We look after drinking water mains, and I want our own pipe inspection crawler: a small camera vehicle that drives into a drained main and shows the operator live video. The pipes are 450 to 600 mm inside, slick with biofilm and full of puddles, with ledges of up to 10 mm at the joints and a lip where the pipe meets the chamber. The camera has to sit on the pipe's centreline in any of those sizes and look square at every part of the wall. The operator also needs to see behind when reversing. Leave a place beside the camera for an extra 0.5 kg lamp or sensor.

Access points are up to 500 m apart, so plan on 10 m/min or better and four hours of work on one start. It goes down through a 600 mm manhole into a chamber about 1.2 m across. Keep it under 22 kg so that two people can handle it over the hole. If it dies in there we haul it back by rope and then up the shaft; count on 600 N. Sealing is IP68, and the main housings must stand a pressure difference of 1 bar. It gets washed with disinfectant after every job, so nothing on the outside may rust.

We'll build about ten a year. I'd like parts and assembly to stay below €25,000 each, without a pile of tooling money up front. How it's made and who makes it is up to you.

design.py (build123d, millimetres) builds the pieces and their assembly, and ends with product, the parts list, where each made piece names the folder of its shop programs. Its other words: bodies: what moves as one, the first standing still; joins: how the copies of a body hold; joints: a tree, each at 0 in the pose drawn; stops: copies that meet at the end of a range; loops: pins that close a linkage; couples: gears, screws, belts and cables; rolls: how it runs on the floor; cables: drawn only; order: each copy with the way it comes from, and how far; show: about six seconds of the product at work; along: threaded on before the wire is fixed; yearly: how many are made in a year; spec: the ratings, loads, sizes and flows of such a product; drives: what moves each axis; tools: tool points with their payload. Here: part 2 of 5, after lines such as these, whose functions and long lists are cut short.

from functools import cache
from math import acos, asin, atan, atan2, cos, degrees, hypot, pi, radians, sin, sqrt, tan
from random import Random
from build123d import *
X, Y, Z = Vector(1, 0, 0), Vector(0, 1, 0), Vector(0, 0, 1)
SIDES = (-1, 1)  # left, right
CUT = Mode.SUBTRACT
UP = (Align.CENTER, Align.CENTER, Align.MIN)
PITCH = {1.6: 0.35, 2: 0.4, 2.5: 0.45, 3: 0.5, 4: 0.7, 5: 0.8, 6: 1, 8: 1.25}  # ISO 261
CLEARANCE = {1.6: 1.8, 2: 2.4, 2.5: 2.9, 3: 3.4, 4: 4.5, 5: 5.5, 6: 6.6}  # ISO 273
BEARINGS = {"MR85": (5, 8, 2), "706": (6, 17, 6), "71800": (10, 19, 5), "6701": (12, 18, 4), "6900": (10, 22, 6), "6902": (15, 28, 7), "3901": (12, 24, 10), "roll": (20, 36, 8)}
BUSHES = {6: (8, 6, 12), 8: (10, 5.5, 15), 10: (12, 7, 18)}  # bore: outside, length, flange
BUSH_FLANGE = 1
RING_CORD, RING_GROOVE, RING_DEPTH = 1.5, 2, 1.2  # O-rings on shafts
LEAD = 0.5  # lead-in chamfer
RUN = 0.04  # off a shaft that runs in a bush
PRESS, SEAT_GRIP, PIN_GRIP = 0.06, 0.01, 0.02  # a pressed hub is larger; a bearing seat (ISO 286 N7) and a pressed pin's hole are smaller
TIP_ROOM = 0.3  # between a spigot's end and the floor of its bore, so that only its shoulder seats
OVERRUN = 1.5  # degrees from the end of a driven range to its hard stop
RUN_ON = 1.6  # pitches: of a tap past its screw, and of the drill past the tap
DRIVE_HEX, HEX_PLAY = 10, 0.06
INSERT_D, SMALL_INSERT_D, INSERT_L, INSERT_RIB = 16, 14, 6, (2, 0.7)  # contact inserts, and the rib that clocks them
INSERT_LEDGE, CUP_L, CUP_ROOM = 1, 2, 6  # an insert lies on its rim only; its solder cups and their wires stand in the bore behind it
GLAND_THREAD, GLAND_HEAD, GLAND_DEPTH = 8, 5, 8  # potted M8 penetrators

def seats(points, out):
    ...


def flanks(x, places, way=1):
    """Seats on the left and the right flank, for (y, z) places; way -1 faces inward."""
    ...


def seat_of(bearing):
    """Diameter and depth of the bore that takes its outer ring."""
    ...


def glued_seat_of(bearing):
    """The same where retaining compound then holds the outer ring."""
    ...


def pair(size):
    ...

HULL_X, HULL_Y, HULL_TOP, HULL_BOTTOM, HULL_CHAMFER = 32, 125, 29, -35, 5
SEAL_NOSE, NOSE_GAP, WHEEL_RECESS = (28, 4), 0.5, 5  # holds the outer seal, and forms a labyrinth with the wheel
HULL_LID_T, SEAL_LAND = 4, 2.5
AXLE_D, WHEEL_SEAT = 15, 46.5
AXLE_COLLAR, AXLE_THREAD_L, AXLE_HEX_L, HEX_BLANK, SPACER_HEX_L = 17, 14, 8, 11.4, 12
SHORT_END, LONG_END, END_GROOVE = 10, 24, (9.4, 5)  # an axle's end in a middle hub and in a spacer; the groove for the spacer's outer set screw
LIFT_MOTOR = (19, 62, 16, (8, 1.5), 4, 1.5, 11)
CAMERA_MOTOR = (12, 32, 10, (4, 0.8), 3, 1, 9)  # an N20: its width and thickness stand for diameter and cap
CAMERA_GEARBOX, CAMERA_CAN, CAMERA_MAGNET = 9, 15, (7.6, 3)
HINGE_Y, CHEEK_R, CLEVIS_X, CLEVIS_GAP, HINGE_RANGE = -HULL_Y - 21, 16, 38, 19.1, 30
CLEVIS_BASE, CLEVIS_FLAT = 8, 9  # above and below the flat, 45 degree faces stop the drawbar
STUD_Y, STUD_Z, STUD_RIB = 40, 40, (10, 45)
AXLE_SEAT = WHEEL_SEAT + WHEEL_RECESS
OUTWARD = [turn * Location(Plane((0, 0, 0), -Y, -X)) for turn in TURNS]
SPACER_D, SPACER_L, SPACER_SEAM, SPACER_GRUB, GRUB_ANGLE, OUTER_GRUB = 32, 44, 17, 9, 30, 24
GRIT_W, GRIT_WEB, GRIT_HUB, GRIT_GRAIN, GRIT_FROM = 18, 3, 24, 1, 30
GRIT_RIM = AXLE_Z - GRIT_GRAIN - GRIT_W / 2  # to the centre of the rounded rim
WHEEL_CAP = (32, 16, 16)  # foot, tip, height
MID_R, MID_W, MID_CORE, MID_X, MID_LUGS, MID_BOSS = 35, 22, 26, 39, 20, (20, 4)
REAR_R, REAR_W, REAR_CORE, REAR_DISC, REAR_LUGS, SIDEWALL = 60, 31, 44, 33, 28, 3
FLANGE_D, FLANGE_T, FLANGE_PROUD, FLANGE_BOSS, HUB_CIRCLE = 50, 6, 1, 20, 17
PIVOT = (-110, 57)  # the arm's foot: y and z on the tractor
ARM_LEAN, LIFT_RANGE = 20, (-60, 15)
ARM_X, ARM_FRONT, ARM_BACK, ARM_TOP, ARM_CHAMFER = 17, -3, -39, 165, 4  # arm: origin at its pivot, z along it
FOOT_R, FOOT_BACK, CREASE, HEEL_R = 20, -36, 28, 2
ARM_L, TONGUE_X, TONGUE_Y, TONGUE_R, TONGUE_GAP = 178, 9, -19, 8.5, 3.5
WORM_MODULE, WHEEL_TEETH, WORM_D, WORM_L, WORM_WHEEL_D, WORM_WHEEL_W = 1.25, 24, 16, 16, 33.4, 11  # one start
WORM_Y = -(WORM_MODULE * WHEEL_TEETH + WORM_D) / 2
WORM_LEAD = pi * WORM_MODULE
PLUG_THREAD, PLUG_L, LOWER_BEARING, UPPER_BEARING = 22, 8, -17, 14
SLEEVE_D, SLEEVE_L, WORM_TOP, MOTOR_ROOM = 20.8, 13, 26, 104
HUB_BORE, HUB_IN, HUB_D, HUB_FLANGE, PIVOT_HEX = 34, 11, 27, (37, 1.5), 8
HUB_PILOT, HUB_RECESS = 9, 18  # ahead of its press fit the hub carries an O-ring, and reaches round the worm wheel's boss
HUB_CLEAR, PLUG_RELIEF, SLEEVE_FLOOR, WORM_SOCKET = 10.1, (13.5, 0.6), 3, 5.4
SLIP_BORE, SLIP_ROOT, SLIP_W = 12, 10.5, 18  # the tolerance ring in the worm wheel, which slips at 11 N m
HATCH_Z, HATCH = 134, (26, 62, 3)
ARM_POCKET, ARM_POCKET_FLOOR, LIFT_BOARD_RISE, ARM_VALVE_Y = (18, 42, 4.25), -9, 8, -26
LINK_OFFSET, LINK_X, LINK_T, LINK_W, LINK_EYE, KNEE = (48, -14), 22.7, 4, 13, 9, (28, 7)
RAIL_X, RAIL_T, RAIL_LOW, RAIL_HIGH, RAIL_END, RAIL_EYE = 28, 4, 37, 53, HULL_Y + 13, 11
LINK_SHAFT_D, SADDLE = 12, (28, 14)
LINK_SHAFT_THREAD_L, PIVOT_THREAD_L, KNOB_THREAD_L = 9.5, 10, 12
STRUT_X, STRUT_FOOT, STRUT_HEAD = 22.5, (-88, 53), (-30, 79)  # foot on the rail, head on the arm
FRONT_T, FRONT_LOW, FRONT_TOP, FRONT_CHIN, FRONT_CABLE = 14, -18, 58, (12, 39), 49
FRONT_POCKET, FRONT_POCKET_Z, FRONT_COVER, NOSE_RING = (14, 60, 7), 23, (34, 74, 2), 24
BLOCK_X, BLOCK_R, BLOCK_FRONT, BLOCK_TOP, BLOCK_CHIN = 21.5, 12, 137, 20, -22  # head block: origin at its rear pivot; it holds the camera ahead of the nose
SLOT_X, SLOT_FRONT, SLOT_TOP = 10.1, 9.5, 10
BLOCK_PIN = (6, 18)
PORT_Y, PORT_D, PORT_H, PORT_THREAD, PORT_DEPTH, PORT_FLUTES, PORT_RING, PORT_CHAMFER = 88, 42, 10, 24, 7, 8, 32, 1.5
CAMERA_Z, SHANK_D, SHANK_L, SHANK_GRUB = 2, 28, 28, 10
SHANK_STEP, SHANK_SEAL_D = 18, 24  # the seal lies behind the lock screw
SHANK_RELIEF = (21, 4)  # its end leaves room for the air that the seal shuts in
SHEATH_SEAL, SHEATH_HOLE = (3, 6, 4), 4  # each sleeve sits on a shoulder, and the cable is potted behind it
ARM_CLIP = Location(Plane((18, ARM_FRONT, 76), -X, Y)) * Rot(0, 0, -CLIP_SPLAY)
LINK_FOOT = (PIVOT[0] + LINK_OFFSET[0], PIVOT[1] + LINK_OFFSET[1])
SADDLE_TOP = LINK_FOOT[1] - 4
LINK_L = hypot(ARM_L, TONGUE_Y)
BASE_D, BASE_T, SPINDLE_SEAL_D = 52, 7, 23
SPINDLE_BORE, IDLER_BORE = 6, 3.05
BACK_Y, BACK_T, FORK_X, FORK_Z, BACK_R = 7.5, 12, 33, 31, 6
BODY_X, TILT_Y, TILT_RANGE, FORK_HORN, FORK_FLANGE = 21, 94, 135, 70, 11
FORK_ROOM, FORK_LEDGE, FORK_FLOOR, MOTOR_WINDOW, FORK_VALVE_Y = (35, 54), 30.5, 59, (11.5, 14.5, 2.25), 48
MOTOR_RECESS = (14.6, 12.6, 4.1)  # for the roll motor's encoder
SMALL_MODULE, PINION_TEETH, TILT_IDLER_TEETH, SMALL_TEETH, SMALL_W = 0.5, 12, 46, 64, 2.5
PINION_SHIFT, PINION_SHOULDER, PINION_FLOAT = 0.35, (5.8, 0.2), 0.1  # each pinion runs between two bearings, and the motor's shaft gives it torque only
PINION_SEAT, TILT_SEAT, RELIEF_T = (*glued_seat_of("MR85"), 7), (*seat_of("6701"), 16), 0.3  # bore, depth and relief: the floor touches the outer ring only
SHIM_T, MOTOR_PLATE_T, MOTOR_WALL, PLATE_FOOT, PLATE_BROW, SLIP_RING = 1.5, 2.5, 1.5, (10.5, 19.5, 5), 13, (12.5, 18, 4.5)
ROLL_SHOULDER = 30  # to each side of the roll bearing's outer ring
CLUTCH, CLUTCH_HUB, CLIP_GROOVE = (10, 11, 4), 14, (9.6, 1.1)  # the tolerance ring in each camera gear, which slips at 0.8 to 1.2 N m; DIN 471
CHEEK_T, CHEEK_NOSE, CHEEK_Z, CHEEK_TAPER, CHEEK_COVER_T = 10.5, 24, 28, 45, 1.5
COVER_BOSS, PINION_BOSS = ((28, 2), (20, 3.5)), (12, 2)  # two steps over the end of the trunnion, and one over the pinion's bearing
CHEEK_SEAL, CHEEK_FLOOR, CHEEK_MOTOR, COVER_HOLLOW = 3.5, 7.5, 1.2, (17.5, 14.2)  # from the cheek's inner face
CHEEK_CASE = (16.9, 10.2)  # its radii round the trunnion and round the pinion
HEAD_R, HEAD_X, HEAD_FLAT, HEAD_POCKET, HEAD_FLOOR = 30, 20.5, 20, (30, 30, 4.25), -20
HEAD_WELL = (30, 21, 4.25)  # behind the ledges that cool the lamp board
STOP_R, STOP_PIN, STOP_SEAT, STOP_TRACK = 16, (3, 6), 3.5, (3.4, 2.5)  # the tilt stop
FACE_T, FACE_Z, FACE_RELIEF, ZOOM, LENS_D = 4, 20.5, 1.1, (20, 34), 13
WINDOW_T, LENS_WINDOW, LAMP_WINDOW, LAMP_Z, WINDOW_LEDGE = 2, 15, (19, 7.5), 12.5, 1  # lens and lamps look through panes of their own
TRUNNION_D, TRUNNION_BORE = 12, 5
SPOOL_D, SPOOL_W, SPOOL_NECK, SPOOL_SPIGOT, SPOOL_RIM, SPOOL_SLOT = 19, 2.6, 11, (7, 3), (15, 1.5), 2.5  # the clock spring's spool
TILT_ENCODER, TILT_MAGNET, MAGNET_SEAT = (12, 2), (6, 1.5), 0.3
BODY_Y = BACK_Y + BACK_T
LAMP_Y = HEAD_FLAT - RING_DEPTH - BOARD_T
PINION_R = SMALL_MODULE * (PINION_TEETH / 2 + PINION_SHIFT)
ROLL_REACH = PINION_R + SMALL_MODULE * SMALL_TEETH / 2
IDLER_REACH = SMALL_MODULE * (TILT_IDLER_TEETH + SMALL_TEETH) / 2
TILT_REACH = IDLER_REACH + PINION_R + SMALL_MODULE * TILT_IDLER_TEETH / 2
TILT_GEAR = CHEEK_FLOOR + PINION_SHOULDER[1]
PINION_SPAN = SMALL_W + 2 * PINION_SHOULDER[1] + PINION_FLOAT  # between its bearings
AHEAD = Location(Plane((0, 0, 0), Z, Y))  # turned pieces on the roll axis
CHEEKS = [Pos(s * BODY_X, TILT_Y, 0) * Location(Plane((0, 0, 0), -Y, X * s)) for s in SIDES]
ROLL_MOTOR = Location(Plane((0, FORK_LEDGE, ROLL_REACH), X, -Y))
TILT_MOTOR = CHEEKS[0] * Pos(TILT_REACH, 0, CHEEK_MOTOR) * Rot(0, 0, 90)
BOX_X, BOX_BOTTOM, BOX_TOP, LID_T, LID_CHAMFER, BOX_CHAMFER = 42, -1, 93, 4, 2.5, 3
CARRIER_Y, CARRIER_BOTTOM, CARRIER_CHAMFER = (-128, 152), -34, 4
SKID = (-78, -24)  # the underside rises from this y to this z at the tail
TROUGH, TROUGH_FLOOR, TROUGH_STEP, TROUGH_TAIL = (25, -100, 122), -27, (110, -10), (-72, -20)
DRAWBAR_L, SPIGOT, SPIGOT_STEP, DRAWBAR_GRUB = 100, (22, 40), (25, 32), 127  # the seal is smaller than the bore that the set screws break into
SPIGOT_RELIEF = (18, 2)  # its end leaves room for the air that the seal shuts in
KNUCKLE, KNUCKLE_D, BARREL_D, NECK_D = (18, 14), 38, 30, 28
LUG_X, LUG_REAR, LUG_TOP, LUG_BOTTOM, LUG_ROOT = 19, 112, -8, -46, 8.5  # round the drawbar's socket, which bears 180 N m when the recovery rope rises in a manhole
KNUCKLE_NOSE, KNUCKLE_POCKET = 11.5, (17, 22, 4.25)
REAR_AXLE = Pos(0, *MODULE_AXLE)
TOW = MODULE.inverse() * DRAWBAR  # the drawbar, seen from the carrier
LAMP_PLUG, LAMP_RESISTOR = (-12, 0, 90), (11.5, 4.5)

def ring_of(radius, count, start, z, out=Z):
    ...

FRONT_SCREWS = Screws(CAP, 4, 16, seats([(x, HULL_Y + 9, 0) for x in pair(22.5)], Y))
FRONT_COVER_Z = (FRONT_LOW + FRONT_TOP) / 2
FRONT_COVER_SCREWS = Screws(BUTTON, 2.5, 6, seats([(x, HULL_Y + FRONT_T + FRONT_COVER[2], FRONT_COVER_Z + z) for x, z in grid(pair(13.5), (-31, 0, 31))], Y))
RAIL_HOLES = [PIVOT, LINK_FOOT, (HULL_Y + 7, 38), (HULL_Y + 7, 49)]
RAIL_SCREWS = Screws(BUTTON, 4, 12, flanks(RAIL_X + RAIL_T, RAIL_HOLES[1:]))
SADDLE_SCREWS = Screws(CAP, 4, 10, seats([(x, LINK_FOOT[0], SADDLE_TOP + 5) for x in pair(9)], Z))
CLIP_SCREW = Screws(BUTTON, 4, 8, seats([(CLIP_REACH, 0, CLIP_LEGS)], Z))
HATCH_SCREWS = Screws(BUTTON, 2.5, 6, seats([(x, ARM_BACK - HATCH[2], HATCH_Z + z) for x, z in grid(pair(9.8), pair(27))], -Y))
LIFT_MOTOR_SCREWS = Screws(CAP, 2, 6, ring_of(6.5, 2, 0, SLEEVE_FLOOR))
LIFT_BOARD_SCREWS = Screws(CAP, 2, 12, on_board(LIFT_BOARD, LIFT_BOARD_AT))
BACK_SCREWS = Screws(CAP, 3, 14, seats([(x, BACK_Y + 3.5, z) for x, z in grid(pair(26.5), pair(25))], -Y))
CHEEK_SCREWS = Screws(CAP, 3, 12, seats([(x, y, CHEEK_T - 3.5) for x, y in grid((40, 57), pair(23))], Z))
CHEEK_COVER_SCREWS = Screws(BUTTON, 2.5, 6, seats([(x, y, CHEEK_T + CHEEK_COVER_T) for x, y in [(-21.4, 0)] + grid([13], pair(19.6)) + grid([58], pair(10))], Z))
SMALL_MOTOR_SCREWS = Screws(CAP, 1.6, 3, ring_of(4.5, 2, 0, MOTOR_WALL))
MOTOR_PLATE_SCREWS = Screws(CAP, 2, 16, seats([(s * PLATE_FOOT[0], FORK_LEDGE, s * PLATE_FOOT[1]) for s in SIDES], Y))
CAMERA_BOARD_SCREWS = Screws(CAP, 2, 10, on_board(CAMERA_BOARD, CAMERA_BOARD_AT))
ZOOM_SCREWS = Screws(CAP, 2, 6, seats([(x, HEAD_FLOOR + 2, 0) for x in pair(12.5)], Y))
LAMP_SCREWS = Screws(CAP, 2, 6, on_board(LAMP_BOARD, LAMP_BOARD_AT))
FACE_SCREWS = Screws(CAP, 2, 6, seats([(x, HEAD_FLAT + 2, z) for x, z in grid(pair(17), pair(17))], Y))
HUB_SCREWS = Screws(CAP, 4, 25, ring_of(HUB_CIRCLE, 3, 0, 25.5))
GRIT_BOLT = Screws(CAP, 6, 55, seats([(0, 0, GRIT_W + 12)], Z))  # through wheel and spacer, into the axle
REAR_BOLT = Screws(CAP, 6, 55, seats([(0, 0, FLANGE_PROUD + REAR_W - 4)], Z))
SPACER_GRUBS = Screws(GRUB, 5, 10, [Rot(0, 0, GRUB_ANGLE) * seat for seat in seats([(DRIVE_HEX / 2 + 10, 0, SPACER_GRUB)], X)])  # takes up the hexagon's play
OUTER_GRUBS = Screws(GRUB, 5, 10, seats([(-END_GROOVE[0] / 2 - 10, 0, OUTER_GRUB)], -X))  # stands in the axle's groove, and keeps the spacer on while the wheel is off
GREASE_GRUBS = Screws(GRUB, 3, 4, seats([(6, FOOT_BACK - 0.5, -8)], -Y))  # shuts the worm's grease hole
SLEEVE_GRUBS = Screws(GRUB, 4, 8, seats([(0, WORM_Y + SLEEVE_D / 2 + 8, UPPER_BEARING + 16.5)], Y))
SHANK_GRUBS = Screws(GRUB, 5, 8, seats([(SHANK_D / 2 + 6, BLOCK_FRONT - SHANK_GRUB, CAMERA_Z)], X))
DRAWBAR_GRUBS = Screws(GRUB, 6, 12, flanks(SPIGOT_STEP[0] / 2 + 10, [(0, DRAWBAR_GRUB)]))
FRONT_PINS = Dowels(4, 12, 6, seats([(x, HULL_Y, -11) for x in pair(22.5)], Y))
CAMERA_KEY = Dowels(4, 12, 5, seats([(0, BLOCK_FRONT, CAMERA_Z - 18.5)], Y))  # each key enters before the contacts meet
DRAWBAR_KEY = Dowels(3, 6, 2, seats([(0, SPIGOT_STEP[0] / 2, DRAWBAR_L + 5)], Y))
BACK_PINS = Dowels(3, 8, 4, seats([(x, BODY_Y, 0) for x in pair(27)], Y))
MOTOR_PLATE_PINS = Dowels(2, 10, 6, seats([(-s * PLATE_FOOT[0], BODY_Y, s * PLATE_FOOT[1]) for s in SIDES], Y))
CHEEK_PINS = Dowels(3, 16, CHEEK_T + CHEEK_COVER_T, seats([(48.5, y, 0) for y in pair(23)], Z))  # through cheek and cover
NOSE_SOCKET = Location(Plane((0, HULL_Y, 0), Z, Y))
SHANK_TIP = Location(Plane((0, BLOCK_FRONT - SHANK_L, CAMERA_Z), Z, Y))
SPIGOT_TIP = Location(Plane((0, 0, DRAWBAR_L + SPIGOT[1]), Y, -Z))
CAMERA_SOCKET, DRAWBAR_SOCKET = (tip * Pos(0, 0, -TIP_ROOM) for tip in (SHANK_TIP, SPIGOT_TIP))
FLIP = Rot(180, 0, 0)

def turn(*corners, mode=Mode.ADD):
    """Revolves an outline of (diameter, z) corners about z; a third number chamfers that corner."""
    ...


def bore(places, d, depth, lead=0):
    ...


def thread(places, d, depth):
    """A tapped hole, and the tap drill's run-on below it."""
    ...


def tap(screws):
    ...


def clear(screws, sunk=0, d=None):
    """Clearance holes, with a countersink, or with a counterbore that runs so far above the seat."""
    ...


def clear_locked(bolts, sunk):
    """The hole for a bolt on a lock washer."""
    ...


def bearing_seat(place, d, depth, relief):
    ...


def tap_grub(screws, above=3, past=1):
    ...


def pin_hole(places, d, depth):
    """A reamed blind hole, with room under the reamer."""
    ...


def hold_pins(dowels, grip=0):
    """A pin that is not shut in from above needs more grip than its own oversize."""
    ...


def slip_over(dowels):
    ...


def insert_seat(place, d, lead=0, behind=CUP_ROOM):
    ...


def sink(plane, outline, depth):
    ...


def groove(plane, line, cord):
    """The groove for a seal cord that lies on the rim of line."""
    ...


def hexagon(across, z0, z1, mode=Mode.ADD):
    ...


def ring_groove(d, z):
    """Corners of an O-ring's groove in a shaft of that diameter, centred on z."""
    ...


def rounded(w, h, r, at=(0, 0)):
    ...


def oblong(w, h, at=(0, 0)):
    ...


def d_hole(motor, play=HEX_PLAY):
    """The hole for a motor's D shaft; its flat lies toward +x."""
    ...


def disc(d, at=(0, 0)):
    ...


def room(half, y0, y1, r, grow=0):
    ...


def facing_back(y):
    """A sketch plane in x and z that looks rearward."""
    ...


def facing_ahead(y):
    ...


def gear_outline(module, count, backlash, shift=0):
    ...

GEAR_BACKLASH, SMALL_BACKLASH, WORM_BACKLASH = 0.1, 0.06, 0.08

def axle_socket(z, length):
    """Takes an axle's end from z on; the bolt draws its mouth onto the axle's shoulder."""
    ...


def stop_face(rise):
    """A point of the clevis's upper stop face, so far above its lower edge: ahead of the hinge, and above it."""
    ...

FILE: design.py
# ---------------------------------------------------------------- wheels
def make_spacer():
    with BuildPart() as spacer:
        seam = [(SPACER_D, SPACER_SEAM - 0.4), (SPACER_D - 0.8, SPACER_SEAM - 0.4), (SPACER_D - 0.8, SPACER_SEAM + 0.4), (SPACER_D, SPACER_SEAM + 0.4)]
        turn((0, 0), (SPACER_D, 0, LEAD), *seam, (SPACER_D, SPACER_L, 0.8), (0, SPACER_L))
        hexagon(DRIVE_HEX, SPACER_L, SPACER_L + SPACER_HEX_L)  # repeats the axle's wheel drive
        bore(seats([(0, 0, 0)], -Z), SEAL_NOSE[0] + 2 * NOSE_GAP, WHEEL_RECESS)
        axle_socket(WHEEL_RECESS, LONG_END)
        tap_grub(SPACER_GRUBS)
        tap_grub(OUTER_GRUBS)
    return spacer.part


def grit_disc():
    with BuildPart() as blank:
        with BuildSketch(Plane.XZ):
            Rectangle(GRIT_RIM, GRIT_W, align=(Align.MIN, Align.MIN))
            with Locations((GRIT_RIM, GRIT_W / 2)):
                Circle(GRIT_W / 2)
        revolve(axis=Axis.Z)
    return blank.part


def make_grit_wheel():
    with BuildPart() as wheel:
        add(grit_disc())
        with BuildSketch():  # hollow on the inner side
            Circle(GRIT_RIM - 0.5)
            Circle(GRIT_HUB / 2, mode=CUT)
        extrude(amount=GRIT_W - GRIT_WEB, mode=CUT)
        hexagon(DRIVE_HEX + HEX_PLAY, 0, GRIT_W, CUT)
    return wheel.part


def make_wheel_cap():
    foot, tip, height = WHEEL_CAP
    with BuildPart() as cap:
        turn((0, 0), (foot, 0, LEAD), (foot, 2.5), (tip, height), (0, height))
        clear_locked(GRIT_BOLT.moved(Pos(0, 0, -GRIT_W)), sunk=height)
    return cap.part


def tyre(radius, width, lugs, shoulder, depth, seat):
    """A cylindrical band that falls to a cone on the outer side, with cross lugs; seat: the corners where it meets its hub."""
    crown, gap = width / 2 + 1, 2 * pi * radius / lugs * 0.4
    with BuildPart() as rubber:
        turn(seat[0], (2 * radius, 0, 1), (2 * radius, crown), (2 * shoulder, width), *seat[:0:-1])
        with BuildSketch():
            with PolarLocations(0, lugs):
                Polygon((shoulder - depth, -gap * 0.3), (radius - depth, -gap * 0.3), (radius + 1, -gap * 0.55), (radius + 1, gap * 0.55), (radius - depth, gap * 0.3), (shoulder - depth, gap * 0.3), align=None)
            with PolarLocations(radius, lugs, 180 / lugs):
                Rectangle(2.4, 1.2)  # a sipe along each lug
        extrude(amount=width, mode=CUT)
        turn(seat[0], (2 * (radius - depth), 0), (2 * (radius - depth), crown), (2 * shoulder - 3, width), *seat[:0:-1])
    return rubber.part


def make_middle_tyre():
    return tyre(MID_R, MID_W, MID_LUGS, 29, 3.5, [(2 * MID_CORE, 0), (2 * MID_CORE, MID_W)])


def make_middle_hub():
    web, (boss, proud) = WHEEL_SEAT - MID_X, MID_BOSS
    with BuildPart() as hub:
        turn((35, 0, LEAD), (2 * MID_CORE, 0), (2 * MID_CORE, MID_W), (boss, MID_W), (boss, MID_W + proud, LEAD), (0, MID_W + proud), (0, web), (35, web))
        bore(seats([(0, 0, web)], -Z), SEAL_NOSE[0] + 2 * NOSE_GAP, WHEEL_RECESS)
        axle_socket(AXLE_SEAT - MID_X, SHORT_END)
    return hub.part


def make_rear_tyre():
    step = REAR_W - SIDEWALL
    return tyre(REAR_R, REAR_W, REAR_LUGS, 48, 5, [(2 * REAR_CORE, 0), (2 * REAR_CORE, step), (2 * REAR_DISC, step), (2 * REAR_DISC, REAR_W)])


def make_rear_hub():
    step = REAR_W - SIDEWALL
    with BuildPart() as hub:
        turn((0, 0), (2 * REAR_CORE, 0), (2 * REAR_CORE, step), (2 * REAR_DISC, step), (2 * REAR_DISC, REAR_W), (0, REAR_W))
        inside = seats([(0, 0, 0)], -Z)
        bore(inside, FLANGE_D + 0.1, FLANGE_T - FLANGE_PROUD, lead=LEAD)
        bore(inside, FLANGE_BOSS + 0.4, SPACER_HEX_L + 1 - FLANGE_PROUD)
        with BuildSketch():  # hollow on the inner side
            Circle(REAR_CORE - 3)
            Circle(FLANGE_D / 2 + 2.5, mode=CUT)
        extrude(amount=step - 3, mode=CUT)
        clear_locked(REAR_BOLT.moved(Pos(0, 0, -FLANGE_PROUD)), sunk=10)
        clear(HUB_SCREWS.moved(Pos(0, 0, -FLANGE_PROUD)), sunk=10)
    return hub.part


def make_wheel_flange():
    with BuildPart() as flange:
        turn((0, 0), (FLANGE_D, 0, LEAD), (FLANGE_D, FLANGE_T, LEAD), (FLANGE_BOSS, FLANGE_T), (FLANGE_BOSS, SPACER_HEX_L + 0.5, LEAD), (0, SPACER_HEX_L + 0.5))
        hexagon(DRIVE_HEX + HEX_PLAY, 0, 2 * SPACER_HEX_L, CUT)
        tap(HUB_SCREWS)
    return flange.part


# ---------------------------------------------------------------- lift
def make_rail():
    """Lies in its sketch plane: x is the tractor's y."""
    with BuildPart() as rail:
        with BuildSketch() as outline:
            y, z = PIVOT
            Polygon((y - 3, z - 9), (y + 22, RAIL_LOW), (HULL_Y - 6, RAIL_LOW), (HULL_Y + 1, 33), (RAIL_END, 33), (RAIL_END, RAIL_HIGH + 1), (y + 36, RAIL_HIGH + 1), (y + 3, z + 9), align=None)
            fillet([v for v in outline.vertices() if v.X > y + 10], 4)
            with Locations(PIVOT):
                Circle(RAIL_EYE)
                RegularPolygon((PIVOT_HEX + HEX_PLAY) / 2, 6, major_radius=False, mode=CUT)
            with Locations((STUD_Y, STUD_Z)):
                Circle(6.5)
                Circle(CLEARANCE[5] / 2, mode=CUT)
            with Locations(*RAIL_HOLES[1:]):
                Circle(CLEARANCE[4] / 2, mode=CUT)
        extrude(amount=RAIL_T)
        bore(seats([(*STRUT_FOOT, RAIL_T)], Z), 3, RAIL_T)
    return rail.part


def make_rail_knob():
    with BuildPart() as knob:
        turn((0, -KNOB_THREAD_L), (5, -KNOB_THREAD_L, 0.6), (5, -1.6), (3.8, -1.6), (3.8, 0), (9, 0), (9, 8), (16, 8, LEAD), (16, 12, 1), (0, 12))
    return knob.part


def make_link():
    """Lies in its sketch plane: x runs from the lower to the upper pivot."""
    with BuildPart() as link:
        with BuildSketch():
            with BuildLine() as spine:
                FilletPolyline((0, 0), KNEE, (LINK_L, 0), radius=60)
            trace(spine.line, LINK_W)
            with Locations((0, 0), (LINK_L, 0)):
                Circle(LINK_EYE)
                Circle(BUSHES[8][0] / 2, mode=CUT)
        extrude(amount=LINK_T)
    return link.part


LINK_SHAFT_AT = Pos(0, *LINK_FOOT) * Location(Plane((0, 0, 0), Y, X))
PIVOT_AT = Pos(0, *PIVOT) * Location(Plane((0, 0, 0), Y, X))


def make_link_shaft():
    journal = 8 - RUN
    with BuildPart() as shaft:
        turn((0, -RAIL_X), (journal, -RAIL_X, 0.3), (journal, -BLOCK_X), (LINK_SHAFT_D, -BLOCK_X), (LINK_SHAFT_D, BLOCK_X), (journal, BLOCK_X), (journal, RAIL_X, 0.3), (0, RAIL_X))
        with Locations((0, SADDLE_TOP - LINK_FOOT[1], 0)):
            Box(20, 5, SADDLE[0] + 1, align=(Align.CENTER, Align.MAX, Align.CENTER), mode=CUT)  # flat for the saddle
        clear(SADDLE_SCREWS.moved(LINK_SHAFT_AT.inverse()), sunk=10)
        for s in SIDES:
            thread(seats([(0, 0, s * RAIL_X)], Z * s), 4, LINK_SHAFT_THREAD_L)
    return shaft.part


PIVOT_RING = HUB_IN + 4


def make_pivot_shaft():
    journal, end = 10 - RUN, RAIL_X + RAIL_T - 0.2
    with BuildPart() as shaft:
        turn((0, -RAIL_X), (journal, -RAIL_X, 0.3), *ring_groove(journal, -PIVOT_RING), *ring_groove(journal, PIVOT_RING), (journal, RAIL_X, 0.3), (0, RAIL_X))
        land, collar, wall = SLIP_BORE - RUN, HUB_IN - 0.4, SLIP_W / 2 + 0.1  # the worm wheel is centred on the lands beside the tolerance ring
        turn((0, -collar), (land, -collar, 0.3), (land, -wall), (SLIP_ROOT, -wall), (SLIP_ROOT, wall), (land, wall), (land, collar, 0.3), (0, collar))
        hexagon(PIVOT_HEX, -end, -RAIL_X)
        hexagon(PIVOT_HEX, RAIL_X, end)
        for s in SIDES:
            thread(seats([(0, 0, s * end)], Z * s), 4, PIVOT_THREAD_L)
    return shaft.part


WORM_TIP, WORM_ROOT, WORM_GROOVE = WORM_D + 2 * WORM_MODULE, 12.9, 0.85  # the groove's width at its root
WORM_NECKS = (8.5, 12)  # the shoulders of its lower and its upper bearing
WORM_START = WORM_LEAD * ((180 - ARM_LEAN) / 360 * WHEEL_TEETH % 1 - 0.25)  # puts a thread into the wheel's nearest gap


def worm_blank():
    (lower, _, w), upper, end, (below, above) = BEARINGS["706"], BEARINGS["71800"][0], WORM_L / 2, WORM_NECKS
    with BuildPart() as blank:
        turn((0, LOWER_BEARING), (lower, LOWER_BEARING, 0.3), (lower, LOWER_BEARING + w), (below, LOWER_BEARING + w), (below, -end), (WORM_TIP, -end, 1), (WORM_TIP, end, 1),
             (above, end), (above, UPPER_BEARING), (upper, UPPER_BEARING), (upper, WORM_TOP, LEAD), (0, WORM_TOP))
        bore(seats([(0, 0, WORM_TOP)], Z), 2 * LIFT_MOTOR[5], WORM_SOCKET + 2)
    return blank.part


def make_worm():
    r0, r1 = WORM_ROOT / 2, WORM_TIP / 2 + 0.25
    flank = (r1 - r0) * tan(radians(20))
    with BuildPart() as one_turn:
        with BuildSketch(Plane.XZ):
            Polygon((r0, -WORM_GROOVE / 2), (r1, -WORM_GROOVE / 2 - flank), (r1, WORM_GROOVE / 2 + flank), (r0, WORM_GROOVE / 2), align=None)
        with BuildLine():
            Helix(WORM_LEAD, WORM_LEAD, WORM_D / 2)
        sweep(is_frenet=True)
    with BuildPart() as worm:
        add(worm_blank())
        for k in range(-3, 3):
            add(Pos(0, 0, WORM_START + k * WORM_LEAD) * one_turn.part, mode=CUT)
        sink(Plane((0, 0, WORM_TOP), -Y, Z), d_hole(LIFT_MOTOR), WORM_SOCKET)
    return worm.part


SLEEVE_AT = Pos(0, 0, UPPER_BEARING + BEARINGS["71800"][2])
LIFT_MOTOR_AT = SLEEVE_AT * Location(Plane((0, 0, SLEEVE_L), -Y, -Z))


def make_motor_sleeve():
    """Holds the lift motor, and the worm's upper bearing in its mouth."""
    d, w = seat_of("71800")
    with BuildPart() as sleeve:
        turn((d, -w), (SLEEVE_D, -w, 0.3), (SLEEVE_D, SLEEVE_L, 0.3), (LIFT_MOTOR[3][0] + 0.1, SLEEVE_L), (LIFT_MOTOR[3][0] + 0.1, SLEEVE_L - SLEEVE_FLOOR), (17.2, SLEEVE_L - SLEEVE_FLOOR), (17.2, 0), (d, 0))
        clear(LIFT_MOTOR_SCREWS.moved(SLEEVE_AT.inverse() * LIFT_MOTOR_AT))
    return sleeve.part


def hatch_seal_line():
    w, h, r = ARM_POCKET
    return rounded(w + 3.5, h + 3.5, r + 1.75, (0, HATCH_Z))


ARM_VALVE = seats([(ARM_X, ARM_VALVE_Y, HATCH_Z)], X)


def make_arm():
    with BuildPart() as arm:
        with BuildSketch(Plane.YZ) as side:
            Polygon((0, -FOOT_R), (0, 0), (ARM_FRONT, 0), (ARM_FRONT, ARM_TOP), (ARM_BACK, ARM_TOP), (ARM_BACK, CREASE), (FOOT_BACK, -FOOT_R), align=None)
            Circle(FOOT_R)
            fillet([v for v in side.vertices() if abs(v.X - ARM_FRONT) < 0.01 and FOOT_R / 2 < v.Y < FOOT_R], 8.5)
        extrude(amount=ARM_X, both=True)
        rear = [e for e in arm.edges() if abs(e.center().X) > ARM_X - 0.01 and e.center().Y < FOOT_BACK]
        chamfer(rear, ARM_CHAMFER)
        fillet(arm.edges().filter_by(Axis.X).group_by(Axis.Z)[0].sort_by(Axis.Y)[0], HEEL_R)
        with BuildSketch(Plane.YZ):
            with Locations((TONGUE_Y, ARM_L)):
                Circle(TONGUE_R)
                Rectangle(2 * TONGUE_R, ARM_L - ARM_TOP, align=(Align.CENTER, Align.MAX))
        extrude(amount=TONGUE_X, both=True)
        sink(Plane.XY.offset(ARM_L + TONGUE_R), room(TONGUE_GAP, WORM_Y - 3.3, 0, 3.25), ARM_L + TONGUE_R - ARM_TOP - 2)  # the cable crosses the pivot here
        bore(flanks(TONGUE_X, [(TONGUE_Y, ARM_L)]), BUSHES[6][0], TONGUE_X, lead=LEAD)
        bore(flanks(ARM_X, [(0, 0)]), HUB_BORE, ARM_X, lead=LEAD)
        thread(flanks(ARM_X, [STRUT_HEAD]), 3, 5)
        foot = seats([(0, WORM_Y, -FOOT_R)], -Z)
        bore(foot, PLUG_THREAD, PLUG_L + RUN_ON)
        bore(foot, PLUG_THREAD - 1, PLUG_L + 2 * RUN_ON)
        bore(foot, SLEEVE_D + 0.1, FOOT_R + SLEEVE_AT.position.Z + SLEEVE_L)
        bore(foot, LIFT_MOTOR[0] + 0.5, FOOT_R + MOTOR_ROOM)
        bore(seats([(0, WORM_Y, MOTOR_ROOM)], -Z), 12, HATCH_Z - MOTOR_ROOM)
        top = seats([(0, WORM_Y, ARM_TOP + 2)], Z)  # from behind the pivot, the cable's free length is the same at every height
        bore(top, *SHEATH_SEAL[1:])
        bore(top, SHEATH_HOLE, ARM_TOP - HATCH_Z)
        sink(facing_back(ARM_BACK), rounded(*ARM_POCKET, (0, HATCH_Z)), ARM_POCKET_FLOOR - ARM_BACK)
        groove(facing_back(ARM_BACK), hatch_seal_line(), 1)
        bore(seats([(0, ARM_FRONT, HATCH_Z)], Y), GLAND_THREAD, 10)
        bore(ARM_VALVE, GLAND_THREAD, 10)
        tap(CLIP_SCREW.moved(ARM_CLIP))
        tap(HATCH_SCREWS)
        tap(LIFT_BOARD_SCREWS)
        tap_grub(SLEEVE_GRUBS)
        tap_grub(GREASE_GRUBS, past=5)
    return arm.part


def make_arm_cover():
    with BuildPart() as cover:
        extrude(facing_back(ARM_BACK) * rounded(*HATCH[:2], 2, (0, HATCH_Z)), amount=HATCH[2], dir=-Y)
        clear(HATCH_SCREWS)
    return cover.part


HUB_L = RAIL_X - 0.2 - BUSH_FLANGE - ARM_X


def make_arm_hub():
    inner, nose, pilot, (flange, t), (seat, length, _) = HUB_IN - ARM_X, HUB_PILOT - ARM_X, HUB_BORE - RUN, HUB_FLANGE, BUSHES[10]
    with BuildPart() as hub:
        turn((HUB_CLEAR, inner, LEAD), (HUB_RECESS, inner), (HUB_RECESS, nose), (pilot, nose, 0.3), *ring_groove(pilot, inner)[:3], (HUB_BORE + PRESS, inner + RING_GROOVE / 2),
             (HUB_BORE + PRESS, 0), (flange, 0), (flange, t, LEAD), (HUB_D, t), (HUB_D, HUB_L, 0.8), (seat, HUB_L, LEAD), (seat, HUB_L - length + BUSH_FLANGE), (HUB_CLEAR, HUB_L - length + BUSH_FLANGE))
    return hub.part


def make_arm_plug():
    d = glued_seat_of("706")[0]
    with BuildPart() as plug:
        seat = LOWER_BEARING + FOOT_R
        turn((0, 0), (PLUG_THREAD, 0, 0.7), (PLUG_THREAD, PLUG_L, 0.7), (d, PLUG_L, 0.3), (d, seat), (PLUG_RELIEF[0], seat), (PLUG_RELIEF[0], seat - PLUG_RELIEF[1]), (0, seat - PLUG_RELIEF[1]))
        bore(ring_of(8, 2, 0, 0, -Z), 2.5, 2)  # for a pin spanner
    return plug.part


def front_seal_line():
    return oblong(FRONT_POCKET[0] + 3.5, FRONT_POCKET[1] + 3.5, (0, FRONT_POCKET_Z))


def make_front_plate():
    face, (chin, low) = HULL_Y + FRONT_T, FRONT_CHIN
    with BuildPart() as plate:
        with BuildSketch(Plane.YZ):
            Polygon((HULL_Y, FRONT_LOW), (face, FRONT_LOW), (face, FRONT_TOP), (HULL_Y - chin, FRONT_TOP), (HULL_Y - chin, low), (HULL_Y, low), align=None)
        extrude(amount=RAIL_X, both=True)
        sink(facing_ahead(face), oblong(*FRONT_POCKET[:2], (0, FRONT_POCKET_Z)), FRONT_POCKET[2])
        groove(facing_ahead(face), front_seal_line(), 1)
        insert_seat(NOSE_SOCKET * FLIP, INSERT_D, LEAD)
        slip_over(FRONT_PINS)
        groove(facing_back(HULL_Y), disc(NOSE_RING), 2)
        gland = seats([(0, HULL_Y - chin, FRONT_CABLE)], -Y)
        thread(gland, GLAND_THREAD, GLAND_DEPTH)
        bore(gland, GLAND_THREAD - PITCH[GLAND_THREAD], chin + FRONT_T)
        clear(FRONT_SCREWS, sunk=10)
        tap(FRONT_COVER_SCREWS)
        tap(RAIL_SCREWS)
    return plate.part

def make_front_cover():
    with BuildPart() as cover:
        extrude(facing_ahead(HULL_Y + FRONT_T) * rounded(*FRONT_COVER[:2], 3, (0, FRONT_COVER_Z)), amount=FRONT_COVER[2], dir=Y)
        clear(FRONT_COVER_SCREWS)
    return cover.part


PORT_TOP, PORT_NECK, PORT_FLOOR = BLOCK_TOP + PORT_H, PORT_DEPTH - RUN_ON, PORT_DEPTH + 2
SOCKET_Y, SHEATH_Y = CAMERA_SOCKET.position.Y, SLOT_FRONT + 1
PORT_SOCKET = Pos(0, PORT_Y, PORT_TOP - PORT_FLOOR)


def lift_stop(lift, edge, way):
    """A stop face of the head block: where it leaves the round, and where that edge of the arm's shoulder meets it."""
    _, y, z = (Rot(lift - ARM_LEAN, 0, 0) * Pos(0, edge - TONGUE_Y, ARM_TOP - ARM_L)).position
    a = atan2(z, y) + way * acos(BLOCK_R / hypot(y, z))
    return Vector(cos(a), sin(a)) * BLOCK_R, Vector(y, z)


def make_head_block():
    under, raised = lift_stop(LIFT_RANGE[1] + OVERRUN, ARM_FRONT, -1)
    behind, lowered = lift_stop(LIFT_RANGE[0] - OVERRUN, ARM_BACK, 1)
    with BuildPart() as block:
        with BuildSketch(Plane.YZ) as side:
            Circle(BLOCK_R)
            Polygon(under, raised + (raised - under).normalized() * 4, (40, BLOCK_CHIN), (BLOCK_FRONT, BLOCK_CHIN), (BLOCK_FRONT, BLOCK_TOP), (lowered.X, BLOCK_TOP), lowered, behind, align=None)
            fillet([v for v in side.vertices() if BLOCK_R < v.X < 50], 12)
            fillet(side.vertices().group_by(Axis.X)[-1], 3)
        extrude(amount=BLOCK_X, both=True)
        with Locations((0, PORT_Y, BLOCK_TOP)):
            Cylinder(PORT_D / 2, PORT_H, align=UP)
        chamfer(block.edges().group_by(Axis.Z)[-1], PORT_CHAMFER)
        extrude(Plane.XY.offset(SLOT_TOP) * room(SLOT_X, -30, SLOT_FRONT, 3.25), amount=40, dir=-Z, mode=CUT)
        bore(flanks(BLOCK_X, [(0, 0)]), BLOCK_PIN[0] - PIN_GRIP, BLOCK_X, lead=LEAD)
        thread(flanks(BLOCK_X, [LINK_OFFSET]), 5, 8.5)
        front = seats([(0, BLOCK_FRONT, CAMERA_Z)], Y)
        bore(front, SHANK_D, SHANK_STEP + 0.5, lead=LEAD)
        bore(seats([(0, BLOCK_FRONT - SHANK_STEP - 0.5, CAMERA_Z)], Y), SHANK_SEAL_D, SHANK_L + TIP_ROOM - SHANK_STEP - 0.5, lead=LEAD)
        insert_seat(CAMERA_SOCKET, INSERT_D, behind=SOCKET_Y - INSERT_L - SHEATH_Y - SHEATH_SEAL[2])
        bore(front, SHEATH_SEAL[1], BLOCK_FRONT - SHEATH_Y)
        bore(front, SHEATH_HOLE, BLOCK_FRONT)
        hold_pins(CAMERA_KEY)
        port = seats([(0, PORT_Y, PORT_TOP)], Z)
        bore(port, PORT_THREAD, PORT_DEPTH)
        bore(port, PORT_THREAD - 1, PORT_FLOOR)
        insert_seat(PORT_SOCKET, INSERT_D, behind=2 * CUP_L)
        bore(seats([(0, PORT_Y + 5.2, BLOCK_TOP - 6)], Z), 3, BLOCK_TOP - 6 - CAMERA_Z)
        groove(Plane.XY.offset(PORT_TOP), disc(PORT_RING, (0, PORT_Y)), 2)
        tap_grub(SHANK_GRUBS, past=0)
    return block.part


def make_port_cap():
    with BuildPart() as cap:
        turn((0, -PORT_NECK), (PORT_THREAD, -PORT_NECK, 0.7), (PORT_THREAD, -1.6), (22.5, -1.6), (22.5, 0), (PORT_D, 0, LEAD), (PORT_D, PORT_H, 1.5), (0, PORT_H))
        with PolarLocations(PORT_D / 2 + 2, PORT_FLUTES, 180 / PORT_FLUTES):
            Cylinder(3.25, PORT_H, align=UP, mode=CUT)
    return cap.part


# ---------------------------------------------------------------- camera
ROLL_GEAR = BODY_Y + SHIM_T
ROLL_TEETH = ROLL_GEAR + CLUTCH[2] - SMALL_W  # the roll gear stands on its hub
RETAINER_Y = ROLL_TEETH - PINION_SHOULDER[1]
SPINDLE_RING, SHANK_RING = BACK_Y + 1.9, 7 - SHANK_L
BASE_AT = Pos(0, BLOCK_FRONT, CAMERA_Z) * AHEAD  # on the head block


def clutch_seat(shoulder, gear):
    """Corners of the end of a shaft that takes a camera gear on its tolerance ring, and a circlip."""
    d, (root, w), clip = CLUTCH[0], CLIP_GROOVE, gear + CLUTCH[2]
    return (d, shoulder), (d, clip), (root, clip), (root, clip + w), (d, clip + w), (d, clip + w + 1, 0.3), (0, clip + w + 1)


def make_camera_base():
    shank, nose, spindle = SHANK_D - RUN, SHANK_SEAL_D - RUN, BEARINGS["roll"][0]
    bearing, relief = BODY_Y - BEARINGS["roll"][2], SHANK_RELIEF[1] - SHANK_L
    with BuildPart() as base:
        turn((0, -SHANK_L), (SHANK_RELIEF[0], -SHANK_L, 0.3), (SHANK_RELIEF[0], relief), (nose, relief, 1), *ring_groove(nose, SHANK_RING), (nose, -SHANK_STEP), (shank, -SHANK_STEP, LEAD), (shank, 0), (BASE_D, 0, 3), (BASE_D, BASE_T, LEAD), (SPINDLE_SEAL_D, BASE_T), *ring_groove(SPINDLE_SEAL_D, SPINDLE_RING), (SPINDLE_SEAL_D, bearing), (spindle, bearing), (spindle, BODY_Y - 0.2, 0.3),
             *clutch_seat(BODY_Y - 0.2, ROLL_GEAR))
        rear = [BASE_AT.inverse() * SHANK_TIP * FLIP]
        insert_seat(rear[0], INSERT_D, LEAD)
        bore(rear, SLIP_RING[0] + 0.1, SHANK_L + BASE_T)
        bore(rear, SPINDLE_BORE, 2 * SHANK_L)
        slip_over(CAMERA_KEY.moved(BASE_AT.inverse()))
        bore(SHANK_GRUBS.moved(BASE_AT.inverse()).seats, 5.2, SHANK_GRUBS.length)  # the set screw locks it
    return base.part


def make_back_plate():
    with BuildPart() as plate:
        extrude(facing_ahead(BACK_Y) * rounded(2 * FORK_X, 2 * FORK_Z, BACK_R), amount=BACK_T, dir=Y)
        chamfer(plate.edges().group_by(Axis.Y)[0], 1.5)
        front = seats([(0, BODY_Y, 0)], Y)
        bore(front, *seat_of("roll"), lead=LEAD)
        bore(front, ROLL_SHOULDER, BEARINGS["roll"][2] + 0.4)
        bore(seats([(0, BACK_Y, 0)], -Y), SPINDLE_SEAL_D + 0.1, BACK_T, lead=0.3)
        groove(facing_ahead(BODY_Y), fork_seal_line(), 1)
        clear(BACK_SCREWS, sunk=5)
        tap(MOTOR_PLATE_SCREWS)
        hold_pins(MOTOR_PLATE_PINS)
        hold_pins(BACK_PINS)
    return plate.part


def fork_seal_line():
    return oblong(FORK_ROOM[0] + 4, FORK_ROOM[1] + 4)


FORK_VALVE = seats([(0, FORK_VALVE_Y, -FORK_Z)], -Z)


def make_fork_body():
    with BuildPart() as body:
        with BuildSketch(Plane.YZ):
            with Locations((BODY_Y, 0)):
                Rectangle(FORK_HORN - BODY_Y, 2 * FORK_Z, align=(Align.MIN, Align.CENTER))
            with Locations((TILT_Y, 0)):
                Circle(HEAD_R + 2, mode=CUT)
        extrude(amount=BODY_X, both=True)
        extrude(facing_ahead(BODY_Y) * rounded(2 * FORK_X, 2 * FORK_Z, BACK_R), amount=FORK_FLANGE, dir=Y)
        sink(facing_back(BODY_Y), oblong(*FORK_ROOM), FORK_FLOOR - BODY_Y)
        sink(Plane(ROLL_MOTOR), rounded(*MOTOR_RECESS), CAMERA_MOTOR[1] - CAMERA_MAGNET[1] + 1)
        bore([ROLL_MOTOR], CAMERA_MAGNET[0] + 1.4, CAMERA_MOTOR[1] + 0.5)
        extrude(Plane.YZ * rounded(*MOTOR_WINDOW, (TILT_Y - TILT_REACH, 0)), amount=BODY_X, both=True, mode=CUT)
        bore(FORK_VALVE, GLAND_THREAD, 8)
        tap(BACK_SCREWS)
        slip_over(BACK_PINS)
        tap(CHEEK_SCREWS.moved(*CHEEKS))
        hold_pins(CHEEK_PINS.moved(*CHEEKS))
    return body.part


def roll_unit_outline():
    return oblong(FORK_ROOM[0] - 0.6, FORK_ROOM[1] - 0.6)


def make_bearing_retainer():
    """Holds the roll bearing's outer ring, and the bearing at the far end of the roll pinion."""
    with BuildPart() as retainer:
        extrude(facing_ahead(BODY_Y) * roll_unit_outline(), amount=RETAINER_Y - BODY_Y, dir=Y)
        bore(seats([(0, RETAINER_Y, 0)], Y), ROLL_SHOULDER - 2, RETAINER_Y - BODY_Y)
        bore(seats([(0, BODY_Y, 0)], -Y), ROLL_SHOULDER, RELIEF_T)
        pinion = seats([(0, RETAINER_Y, ROLL_REACH)], Y)
        bore(pinion, *PINION_SEAT[:2], lead=0.3)
        bore(pinion, PINION_SEAT[2], RETAINER_Y - BODY_Y)
        clear(MOTOR_PLATE_SCREWS)
        slip_over(MOTOR_PLATE_PINS)
    return retainer.part


def make_motor_plate():
    """Stands on the bearing retainer, so that the roll drive is meshed and wired in the open."""
    x, z, d = PLATE_FOOT
    brow = RETAINER_Y + PINION_SPAN
    with BuildPart() as plate:
        extrude(facing_back(FORK_LEDGE) * roll_unit_outline(), amount=FORK_LEDGE - brow, dir=-Y)
        with Locations((0, FORK_LEDGE - MOTOR_PLATE_T, PLATE_BROW)):
            Box(FORK_ROOM[0], FORK_LEDGE, FORK_ROOM[1], align=(Align.CENTER, Align.MAX, Align.MAX), mode=CUT)
        with BuildSketch(facing_back(FORK_LEDGE)):
            with GridLocations(2 * x, 2 * z, 2, 2):
                Circle(d / 2)
        extrude(amount=FORK_LEDGE - RETAINER_Y)
        bearing_seat(seats([(0, brow, ROLL_REACH)], -Y)[0], *PINION_SEAT)
        bore(seats([(0, FORK_LEDGE, 0)], Y), SLIP_RING[2] + 0.1, MOTOR_PLATE_T)  # drives the slip ring's rotor, whose leads get their plug once they are through
        bore([ROLL_MOTOR * FLIP], CAMERA_MOTOR[3][0] + 0.1, FORK_LEDGE - brow)
        clear(SMALL_MOTOR_SCREWS.moved(ROLL_MOTOR), sunk=4)
        clear(MOTOR_PLATE_SCREWS)
        slip_over(MOTOR_PLATE_PINS)
        bore(CAMERA_BOARD_SCREWS.seats, CAMERA_BOARD_SCREWS.d, CAMERA_BOARD_SCREWS.length)
    return plate.part


def hull_of(r0, x1, r1):
    """Two circles on x and their tangents."""
    a = acos((r0 - r1) / x1)
    with BuildSketch() as outline:
        Circle(r0)
        with Locations((x1, 0)):
            Circle(r1)
        Polygon((r0 * cos(a), -r0 * sin(a)), (x1 + r1 * cos(a), -r1 * sin(a)), (x1 + r1 * cos(a), r1 * sin(a)), (r0 * cos(a), r0 * sin(a)), align=None)
    return outline.sketch


def cheek_outline():
    rear = TILT_Y - BODY_Y - FORK_FLANGE - 0.2
    a = atan2(CHEEK_Z, CHEEK_TAPER) + acos(CHEEK_NOSE / hypot(CHEEK_Z, CHEEK_TAPER))
    x, y = CHEEK_NOSE * cos(a), CHEEK_NOSE * sin(a)
    with BuildSketch() as outline:
        Circle(CHEEK_NOSE)
        Polygon((x, -y), (CHEEK_TAPER, -CHEEK_Z), (rear, -CHEEK_Z), (rear, CHEEK_Z), (CHEEK_TAPER, CHEEK_Z), (x, y), align=None)
    return outline.sketch


def cheek_case(grow=0):
    return hull_of(CHEEK_CASE[0] + grow, TILT_REACH, CHEEK_CASE[1] + grow)


def cheek_seal_line():
    return cheek_case(1.6)


def motor_seal_line():
    w, h, r = MOTOR_WINDOW
    return rounded(w + 3.5, h + 3.5, r + 1.75, (TILT_REACH, 0))


def make_cheek():
    """Origin on the tilt axis, at the inner face; x points rearward."""
    with BuildPart() as cheek:
        extrude(cheek_outline(), amount=CHEEK_T)
        outside, inside = Plane.XY.offset(CHEEK_T), Plane((0, 0, 0), X, -Z)
        sink(outside, cheek_case(), CHEEK_T - CHEEK_FLOOR)
        groove(outside, cheek_seal_line(), 1)
        groove(inside, motor_seal_line(), 1)
        bearing_seat(Pos(0, 0, CHEEK_FLOOR), *TILT_SEAT)
        bearing_seat(Pos(TILT_REACH, 0, CHEEK_FLOOR), *PINION_SEAT)
        bore(seats([(0, 0, 0)], -Z), TRUNNION_D + 0.1, CHEEK_T, lead=0.3)
        pin_hole(seats([(IDLER_REACH, 0, CHEEK_FLOOR)], Z), 3, 5.2)
        pin_hole(seats([(STOP_R, 0, 0)], -Z), STOP_PIN[0], STOP_SEAT)
        slip_over(CHEEK_PINS)
        sink(inside, rounded(*MOTOR_WINDOW, (TILT_REACH, 0)), CHEEK_MOTOR)
        bore(seats([(TILT_REACH, 0, 0)], -Z), CAMERA_MOTOR[3][0] + 0.1, CHEEK_T)
        clear(SMALL_MOTOR_SCREWS.moved(CHEEKS[0].inverse() * TILT_MOTOR), sunk=CHEEK_FLOOR)
        clear(CHEEK_SCREWS, sunk=5)
        tap(CHEEK_COVER_SCREWS)
    return cheek.part


def make_cheek_cover():
    with BuildPart() as cover:
        extrude(Plane.XY.offset(CHEEK_T) * cheek_outline(), amount=CHEEK_COVER_T)
        with Locations((0, 0, CHEEK_T + CHEEK_COVER_T)):
            for d, high in COVER_BOSS:
                Cylinder(d / 2, high, align=UP)
            with Locations((TILT_REACH, 0)):
                Cylinder(PINION_BOSS[0] / 2, PINION_BOSS[1], align=UP)
        chamfer(cover.edges().group_by(Axis.Z)[-1], LEAD)
        inside = seats([(0, 0, 0)], -Z)
        bore(inside, *COVER_HOLLOW)
        bore(inside, TILT_MAGNET[0] + 0.1, COVER_HOLLOW[1] + MAGNET_SEAT)
        bearing_seat(Pos(TILT_REACH, 0, CHEEK_T) * FLIP, *PINION_SEAT)
        slip_over(CHEEK_PINS)
        clear(CHEEK_COVER_SCREWS)
    return cover.part


SPOOL_TOP, SPOOL_SLOT_FLOOR = TILT_GEAR + SPOOL_W, CHEEK_FLOOR - 0.1


def make_cable_spool():
    """Sits in the right trunnion's end, and carries the tilt encoder. The head's flat cables are folded once in its bore, and potted in its slot."""
    (spigot, length), (rim, high), seat = SPOOL_SPIGOT, SPOOL_RIM, TILT_ENCODER[0] + 0.1
    foot = CHEEK_FLOOR - length + 0.2
    with BuildPart() as spool:
        turn((TRUNNION_BORE, foot), (spigot - RUN, foot, 0.3), (spigot - RUN, CHEEK_FLOOR), (SPOOL_NECK, CHEEK_FLOOR), (SPOOL_NECK, TILT_GEAR), (SPOOL_D, TILT_GEAR), (SPOOL_D, SPOOL_TOP),
             (rim, SPOOL_TOP), (rim, SPOOL_TOP + high), (seat, SPOOL_TOP + high), (seat, SPOOL_TOP), (TRUNNION_BORE, SPOOL_TOP))
        with BuildSketch(Plane.XY.offset(SPOOL_SLOT_FLOOR)):  # the slot sweeps out along the drum, and goes right through the neck
            with BuildLine() as way:
                CenterArc((SPOOL_D / 4, 0), SPOOL_D / 4, 180, 180)
            SlotArc(way.line.edge(), SPOOL_SLOT)
        extrude(amount=SPOOL_TOP + high - SPOOL_SLOT_FLOOR, mode=CUT)
    return spool.part


HEAD_AXIS = Location(Plane((0, 0, 0), -Y, -X))  # the head is turned about the tilt axis; its z points left
TRUNNION_RING = BODY_X + 1.9


def face_seal_line():
    w, h, r = HEAD_POCKET
    return rounded(w + 3.6, h + 3.6, r + 1.8)


def make_head():
    end, own, seat = BODY_X + CHEEK_FLOOR, HEAD_AXIS.inverse(), TRUNNION_D + SEAT_GRIP  # m5 in the bearings
    with BuildPart() as head:
        turn((0, -end), (seat, -end, 0.3), *ring_groove(seat, -TRUNNION_RING), (seat, 0.1 - BODY_X), (16, 0.1 - BODY_X), (16, -HEAD_X), (2 * HEAD_R, -HEAD_X, 1),
             (2 * HEAD_R, HEAD_X, 1), (16, HEAD_X), (16, BODY_X - 0.1), (seat, BODY_X - 0.1), *ring_groove(seat, TRUNNION_RING), (seat, BODY_X + TILT_GEAR), *clutch_seat(BODY_X + TILT_GEAR, BODY_X + TILT_GEAR))
        flat = Plane(own * facing_ahead(HEAD_FLAT).location)
        split(bisect_by=flat, keep=Keep.BOTTOM)
        sink(flat, rounded(*HEAD_POCKET), HEAD_FLAT - LAMP_Y)
        sink(flat, rounded(*HEAD_WELL), HEAD_FLAT - HEAD_FLOOR)
        with BuildSketch(Plane.XY.offset(HEAD_X)):  # the stop pin's track
            with BuildLine() as track:
                CenterArc((0, 0), STOP_R, -TILT_RANGE - OVERRUN, 2 * (TILT_RANGE + OVERRUN))
            SlotArc(track.line.edge(), STOP_TRACK[0])
        extrude(amount=-STOP_TRACK[1], mode=CUT)
        groove(flat, face_seal_line(), 1)
        bore(seats([(0, 0, -end)], -Z), TRUNNION_BORE, end - 12)
        bore(seats([(0, 0, -end)], -Z), *SPOOL_SPIGOT, lead=0.3)
        tap(ZOOM_SCREWS.moved(own))
        tap(LAMP_SCREWS.moved(own))
        tap(FACE_SCREWS.moved(own))
    return head.part


def make_face_plate():
    with BuildPart() as plate:
        extrude(facing_ahead(HEAD_FLAT) * rounded(2 * HEAD_X, 2 * FACE_Z, 4), amount=FACE_T, dir=Y)
        chamfer(plate.edges().group_by(Axis.Y)[-1], 1)
        front, (w, h) = facing_ahead(HEAD_FLAT + FACE_T), LAMP_WINDOW
        bore([front.location], LENS_WINDOW + 0.2, WINDOW_T)
        bore([front.location], LENS_D + 0.4, FACE_T)
        for z in pair(LAMP_Z):
            sink(front, oblong(w + 0.2, h + 0.2, (0, z)), WINDOW_T)
            sink(front, oblong(w - 2 * WINDOW_LEDGE, h - 2 * WINDOW_LEDGE, (0, z)), FACE_T)
            sink(facing_back(HEAD_FLAT), oblong(26, h - 2 * WINDOW_LEDGE, (0, z)), FACE_RELIEF)  # clears the lamp board's screws
        for x in pair(LAMP_RESISTOR[0]):
            sink(facing_back(HEAD_FLAT), oblong(5, 4 * LAMP_RESISTOR[1], (x, 0)), FACE_RELIEF)  # and its resistors and leads
        clear(FACE_SCREWS, sunk=3)
    return plate.part


def small_gear(count):
    with BuildPart() as gear:
        extrude(gear_outline(SMALL_MODULE, count, SMALL_BACKLASH), amount=SMALL_W)
    return gear.part


def make_camera_gear():
    with BuildPart() as gear:
        add(small_gear(SMALL_TEETH))
        turn((0, 0), (CLUTCH_HUB, 0), (CLUTCH_HUB, CLUTCH[2], 0.3), (0, CLUTCH[2]))
        bore(seats([(0, 0, CLUTCH[2])], Z), *CLUTCH[1:])
    return gear.part


def make_tilt_idler():
    with BuildPart() as gear:
        add(small_gear(TILT_IDLER_TEETH))
        bore(seats([(0, 0, SMALL_W)], Z), IDLER_BORE, SMALL_W)
    return gear.part


def make_camera_pinion():
    (journal, _, w), (shoulder, t), tip = BEARINGS["MR85"], PINION_SHOULDER, 2 * (PINION_R + SMALL_MODULE)
    half = [(0, -t - w), (journal, -t - w, 0.2), (journal, -t), (shoulder, -t), (shoulder, 0), (tip + 1, 0)]
    with BuildPart() as gear:
        turn(*half, *[(d, SMALL_W - z, *edge) for d, z, *edge in half[::-1]])
        extrude(gear_outline(SMALL_MODULE, PINION_TEETH, SMALL_BACKLASH, PINION_SHIFT), amount=2 * SMALL_W, both=True, mode=Mode.INTERSECT)
        extrude(d_hole(CAMERA_MOTOR), amount=2 * SMALL_W, both=True, mode=CUT)
    return gear.part


# ---------------------------------------------------------------- module
DRAWBAR_END = DRAWBAR_L + SPIGOT[1]
DRAWBAR_RING, DRAWBAR_RELIEF = DRAWBAR_END - 5, DRAWBAR_END - SPIGOT_RELIEF[1]
DRAWBAR_BORES, DRAWBAR_MEET = (16, SMALL_INSERT_D - 2 * INSERT_LEDGE), 90  # the cable bores from both ends, and where they meet
KEY_SLOT = (DRAWBAR_KEY.d + 0.06, SPIGOT_STEP[0] / 2 + DRAWBAR_KEY.proud + 0.3, 7.5)  # width, reach, depth
KEY_SLOT_AT = TOW * Location(Plane((0, 0, DRAWBAR_L), Y, -Z))


def knuckle_waste():
    """What is milled from the knuckle's front, to leave a round nose and two ears that lie flat on the clevis's stop faces."""
    ear = [stop_face(rise).rotate(Axis.Z, HINGE_RANGE) for rise in pair(CLEVIS_BASE)]
    upper = [(p.Y, -p.X) for p in ear] + [(ear[1].Y, 0)]
    with BuildSketch() as knuckle:
        Circle(KNUCKLE_NOSE)
        Polygon(*upper, *[(-y, z) for y, z in upper[::-1]], align=None)
        fillet([v for v in knuckle.vertices() if v.Y < -1 and abs(v.X) < KNUCKLE_NOSE], 3.25)
    with BuildSketch() as waste:
        Rectangle(KNUCKLE_D + 2, KNUCKLE_D, align=(Align.CENTER, Align.MAX))
        add(knuckle.sketch, mode=CUT)
    return waste.sketch


def make_drawbar():
    """Origin on the hinge; z runs back to the module."""
    (half, back), spigot, land, step = KNUCKLE, SPIGOT[0] - RUN, SPIGOT_STEP[0] - RUN, DRAWBAR_L + SPIGOT_STEP[1]
    rings = [c for z in (30, 38, 46) for c in ((BARREL_D, z), (BARREL_D - 3, z), (BARREL_D - 3, z + 3), (BARREL_D, z + 3))]
    with BuildPart() as bar:
        turn((0, -KNUCKLE_NOSE), (KNUCKLE_D, -KNUCKLE_NOSE), (KNUCKLE_D, back + 1), (BARREL_D, back + 5), *rings, (BARREL_D, 56), (NECK_D, 60), (NECK_D, DRAWBAR_L),
             (land, DRAWBAR_L), (land, step, LEAD), (spigot, step), *ring_groove(spigot, DRAWBAR_RING), (spigot, DRAWBAR_RELIEF, 1),
             (SPIGOT_RELIEF[0], DRAWBAR_RELIEF), (SPIGOT_RELIEF[0], DRAWBAR_END, 0.3), (0, DRAWBAR_END))
        with BuildSketch(Plane.XY.offset(-KNUCKLE_NOSE)):
            Rectangle(2 * KNUCKLE_D, 2 * KNUCKLE_D)
            Rectangle(2 * half, 2 * half, mode=CUT)
        extrude(amount=KNUCKLE_NOSE + back, mode=CUT)
        extrude(Plane.YZ * knuckle_waste(), amount=KNUCKLE_D, both=True, mode=CUT)
        extrude(Plane.XY.offset(7) * rounded(*KNUCKLE_POCKET), amount=30, dir=-Z, mode=CUT)  # room for the cable to bend
        bore(flanks(half, [(0, 0)]), BUSHES[8][0], half, lead=LEAD)
        bore(seats([(0, 0, 7)], -Z), DRAWBAR_BORES[0], DRAWBAR_MEET - 7)
        insert_seat(SPIGOT_TIP * FLIP, SMALL_INSERT_D, behind=DRAWBAR_END - INSERT_L - DRAWBAR_MEET)  # the jumper is potted behind its plug
        bore(DRAWBAR_GRUBS.seats, 6.2, DRAWBAR_GRUBS.length)
        hold_pins(DRAWBAR_KEY)
    return bar.part


def trough_seal_line():
    return room(*TROUGH, 6.5, SEAL_LAND)


PLATES = [REAR_AXLE * side * Pos(0, 0, BOX_X) for side in OUTWARD]


SKID_FACE = Plane((0, SKID[0], CARRIER_BOTTOM), X, (0, CARRIER_BOTTOM - SKID[1], CARRIER_Y[0] - SKID[0]))


LUG_FACE = Plane(TOW * Pos(0, 0, DRAWBAR_L))


def tow_lug():
    with BuildPart() as lug:
        extrude(Plane.XY.offset(LUG_BOTTOM) * oblong(2 * LUG_X, 100, (0, LUG_REAR + 50)), amount=LUG_TOP - LUG_BOTTOM)
        split(bisect_by=LUG_FACE, keep=Keep.TOP)
    return lug.part
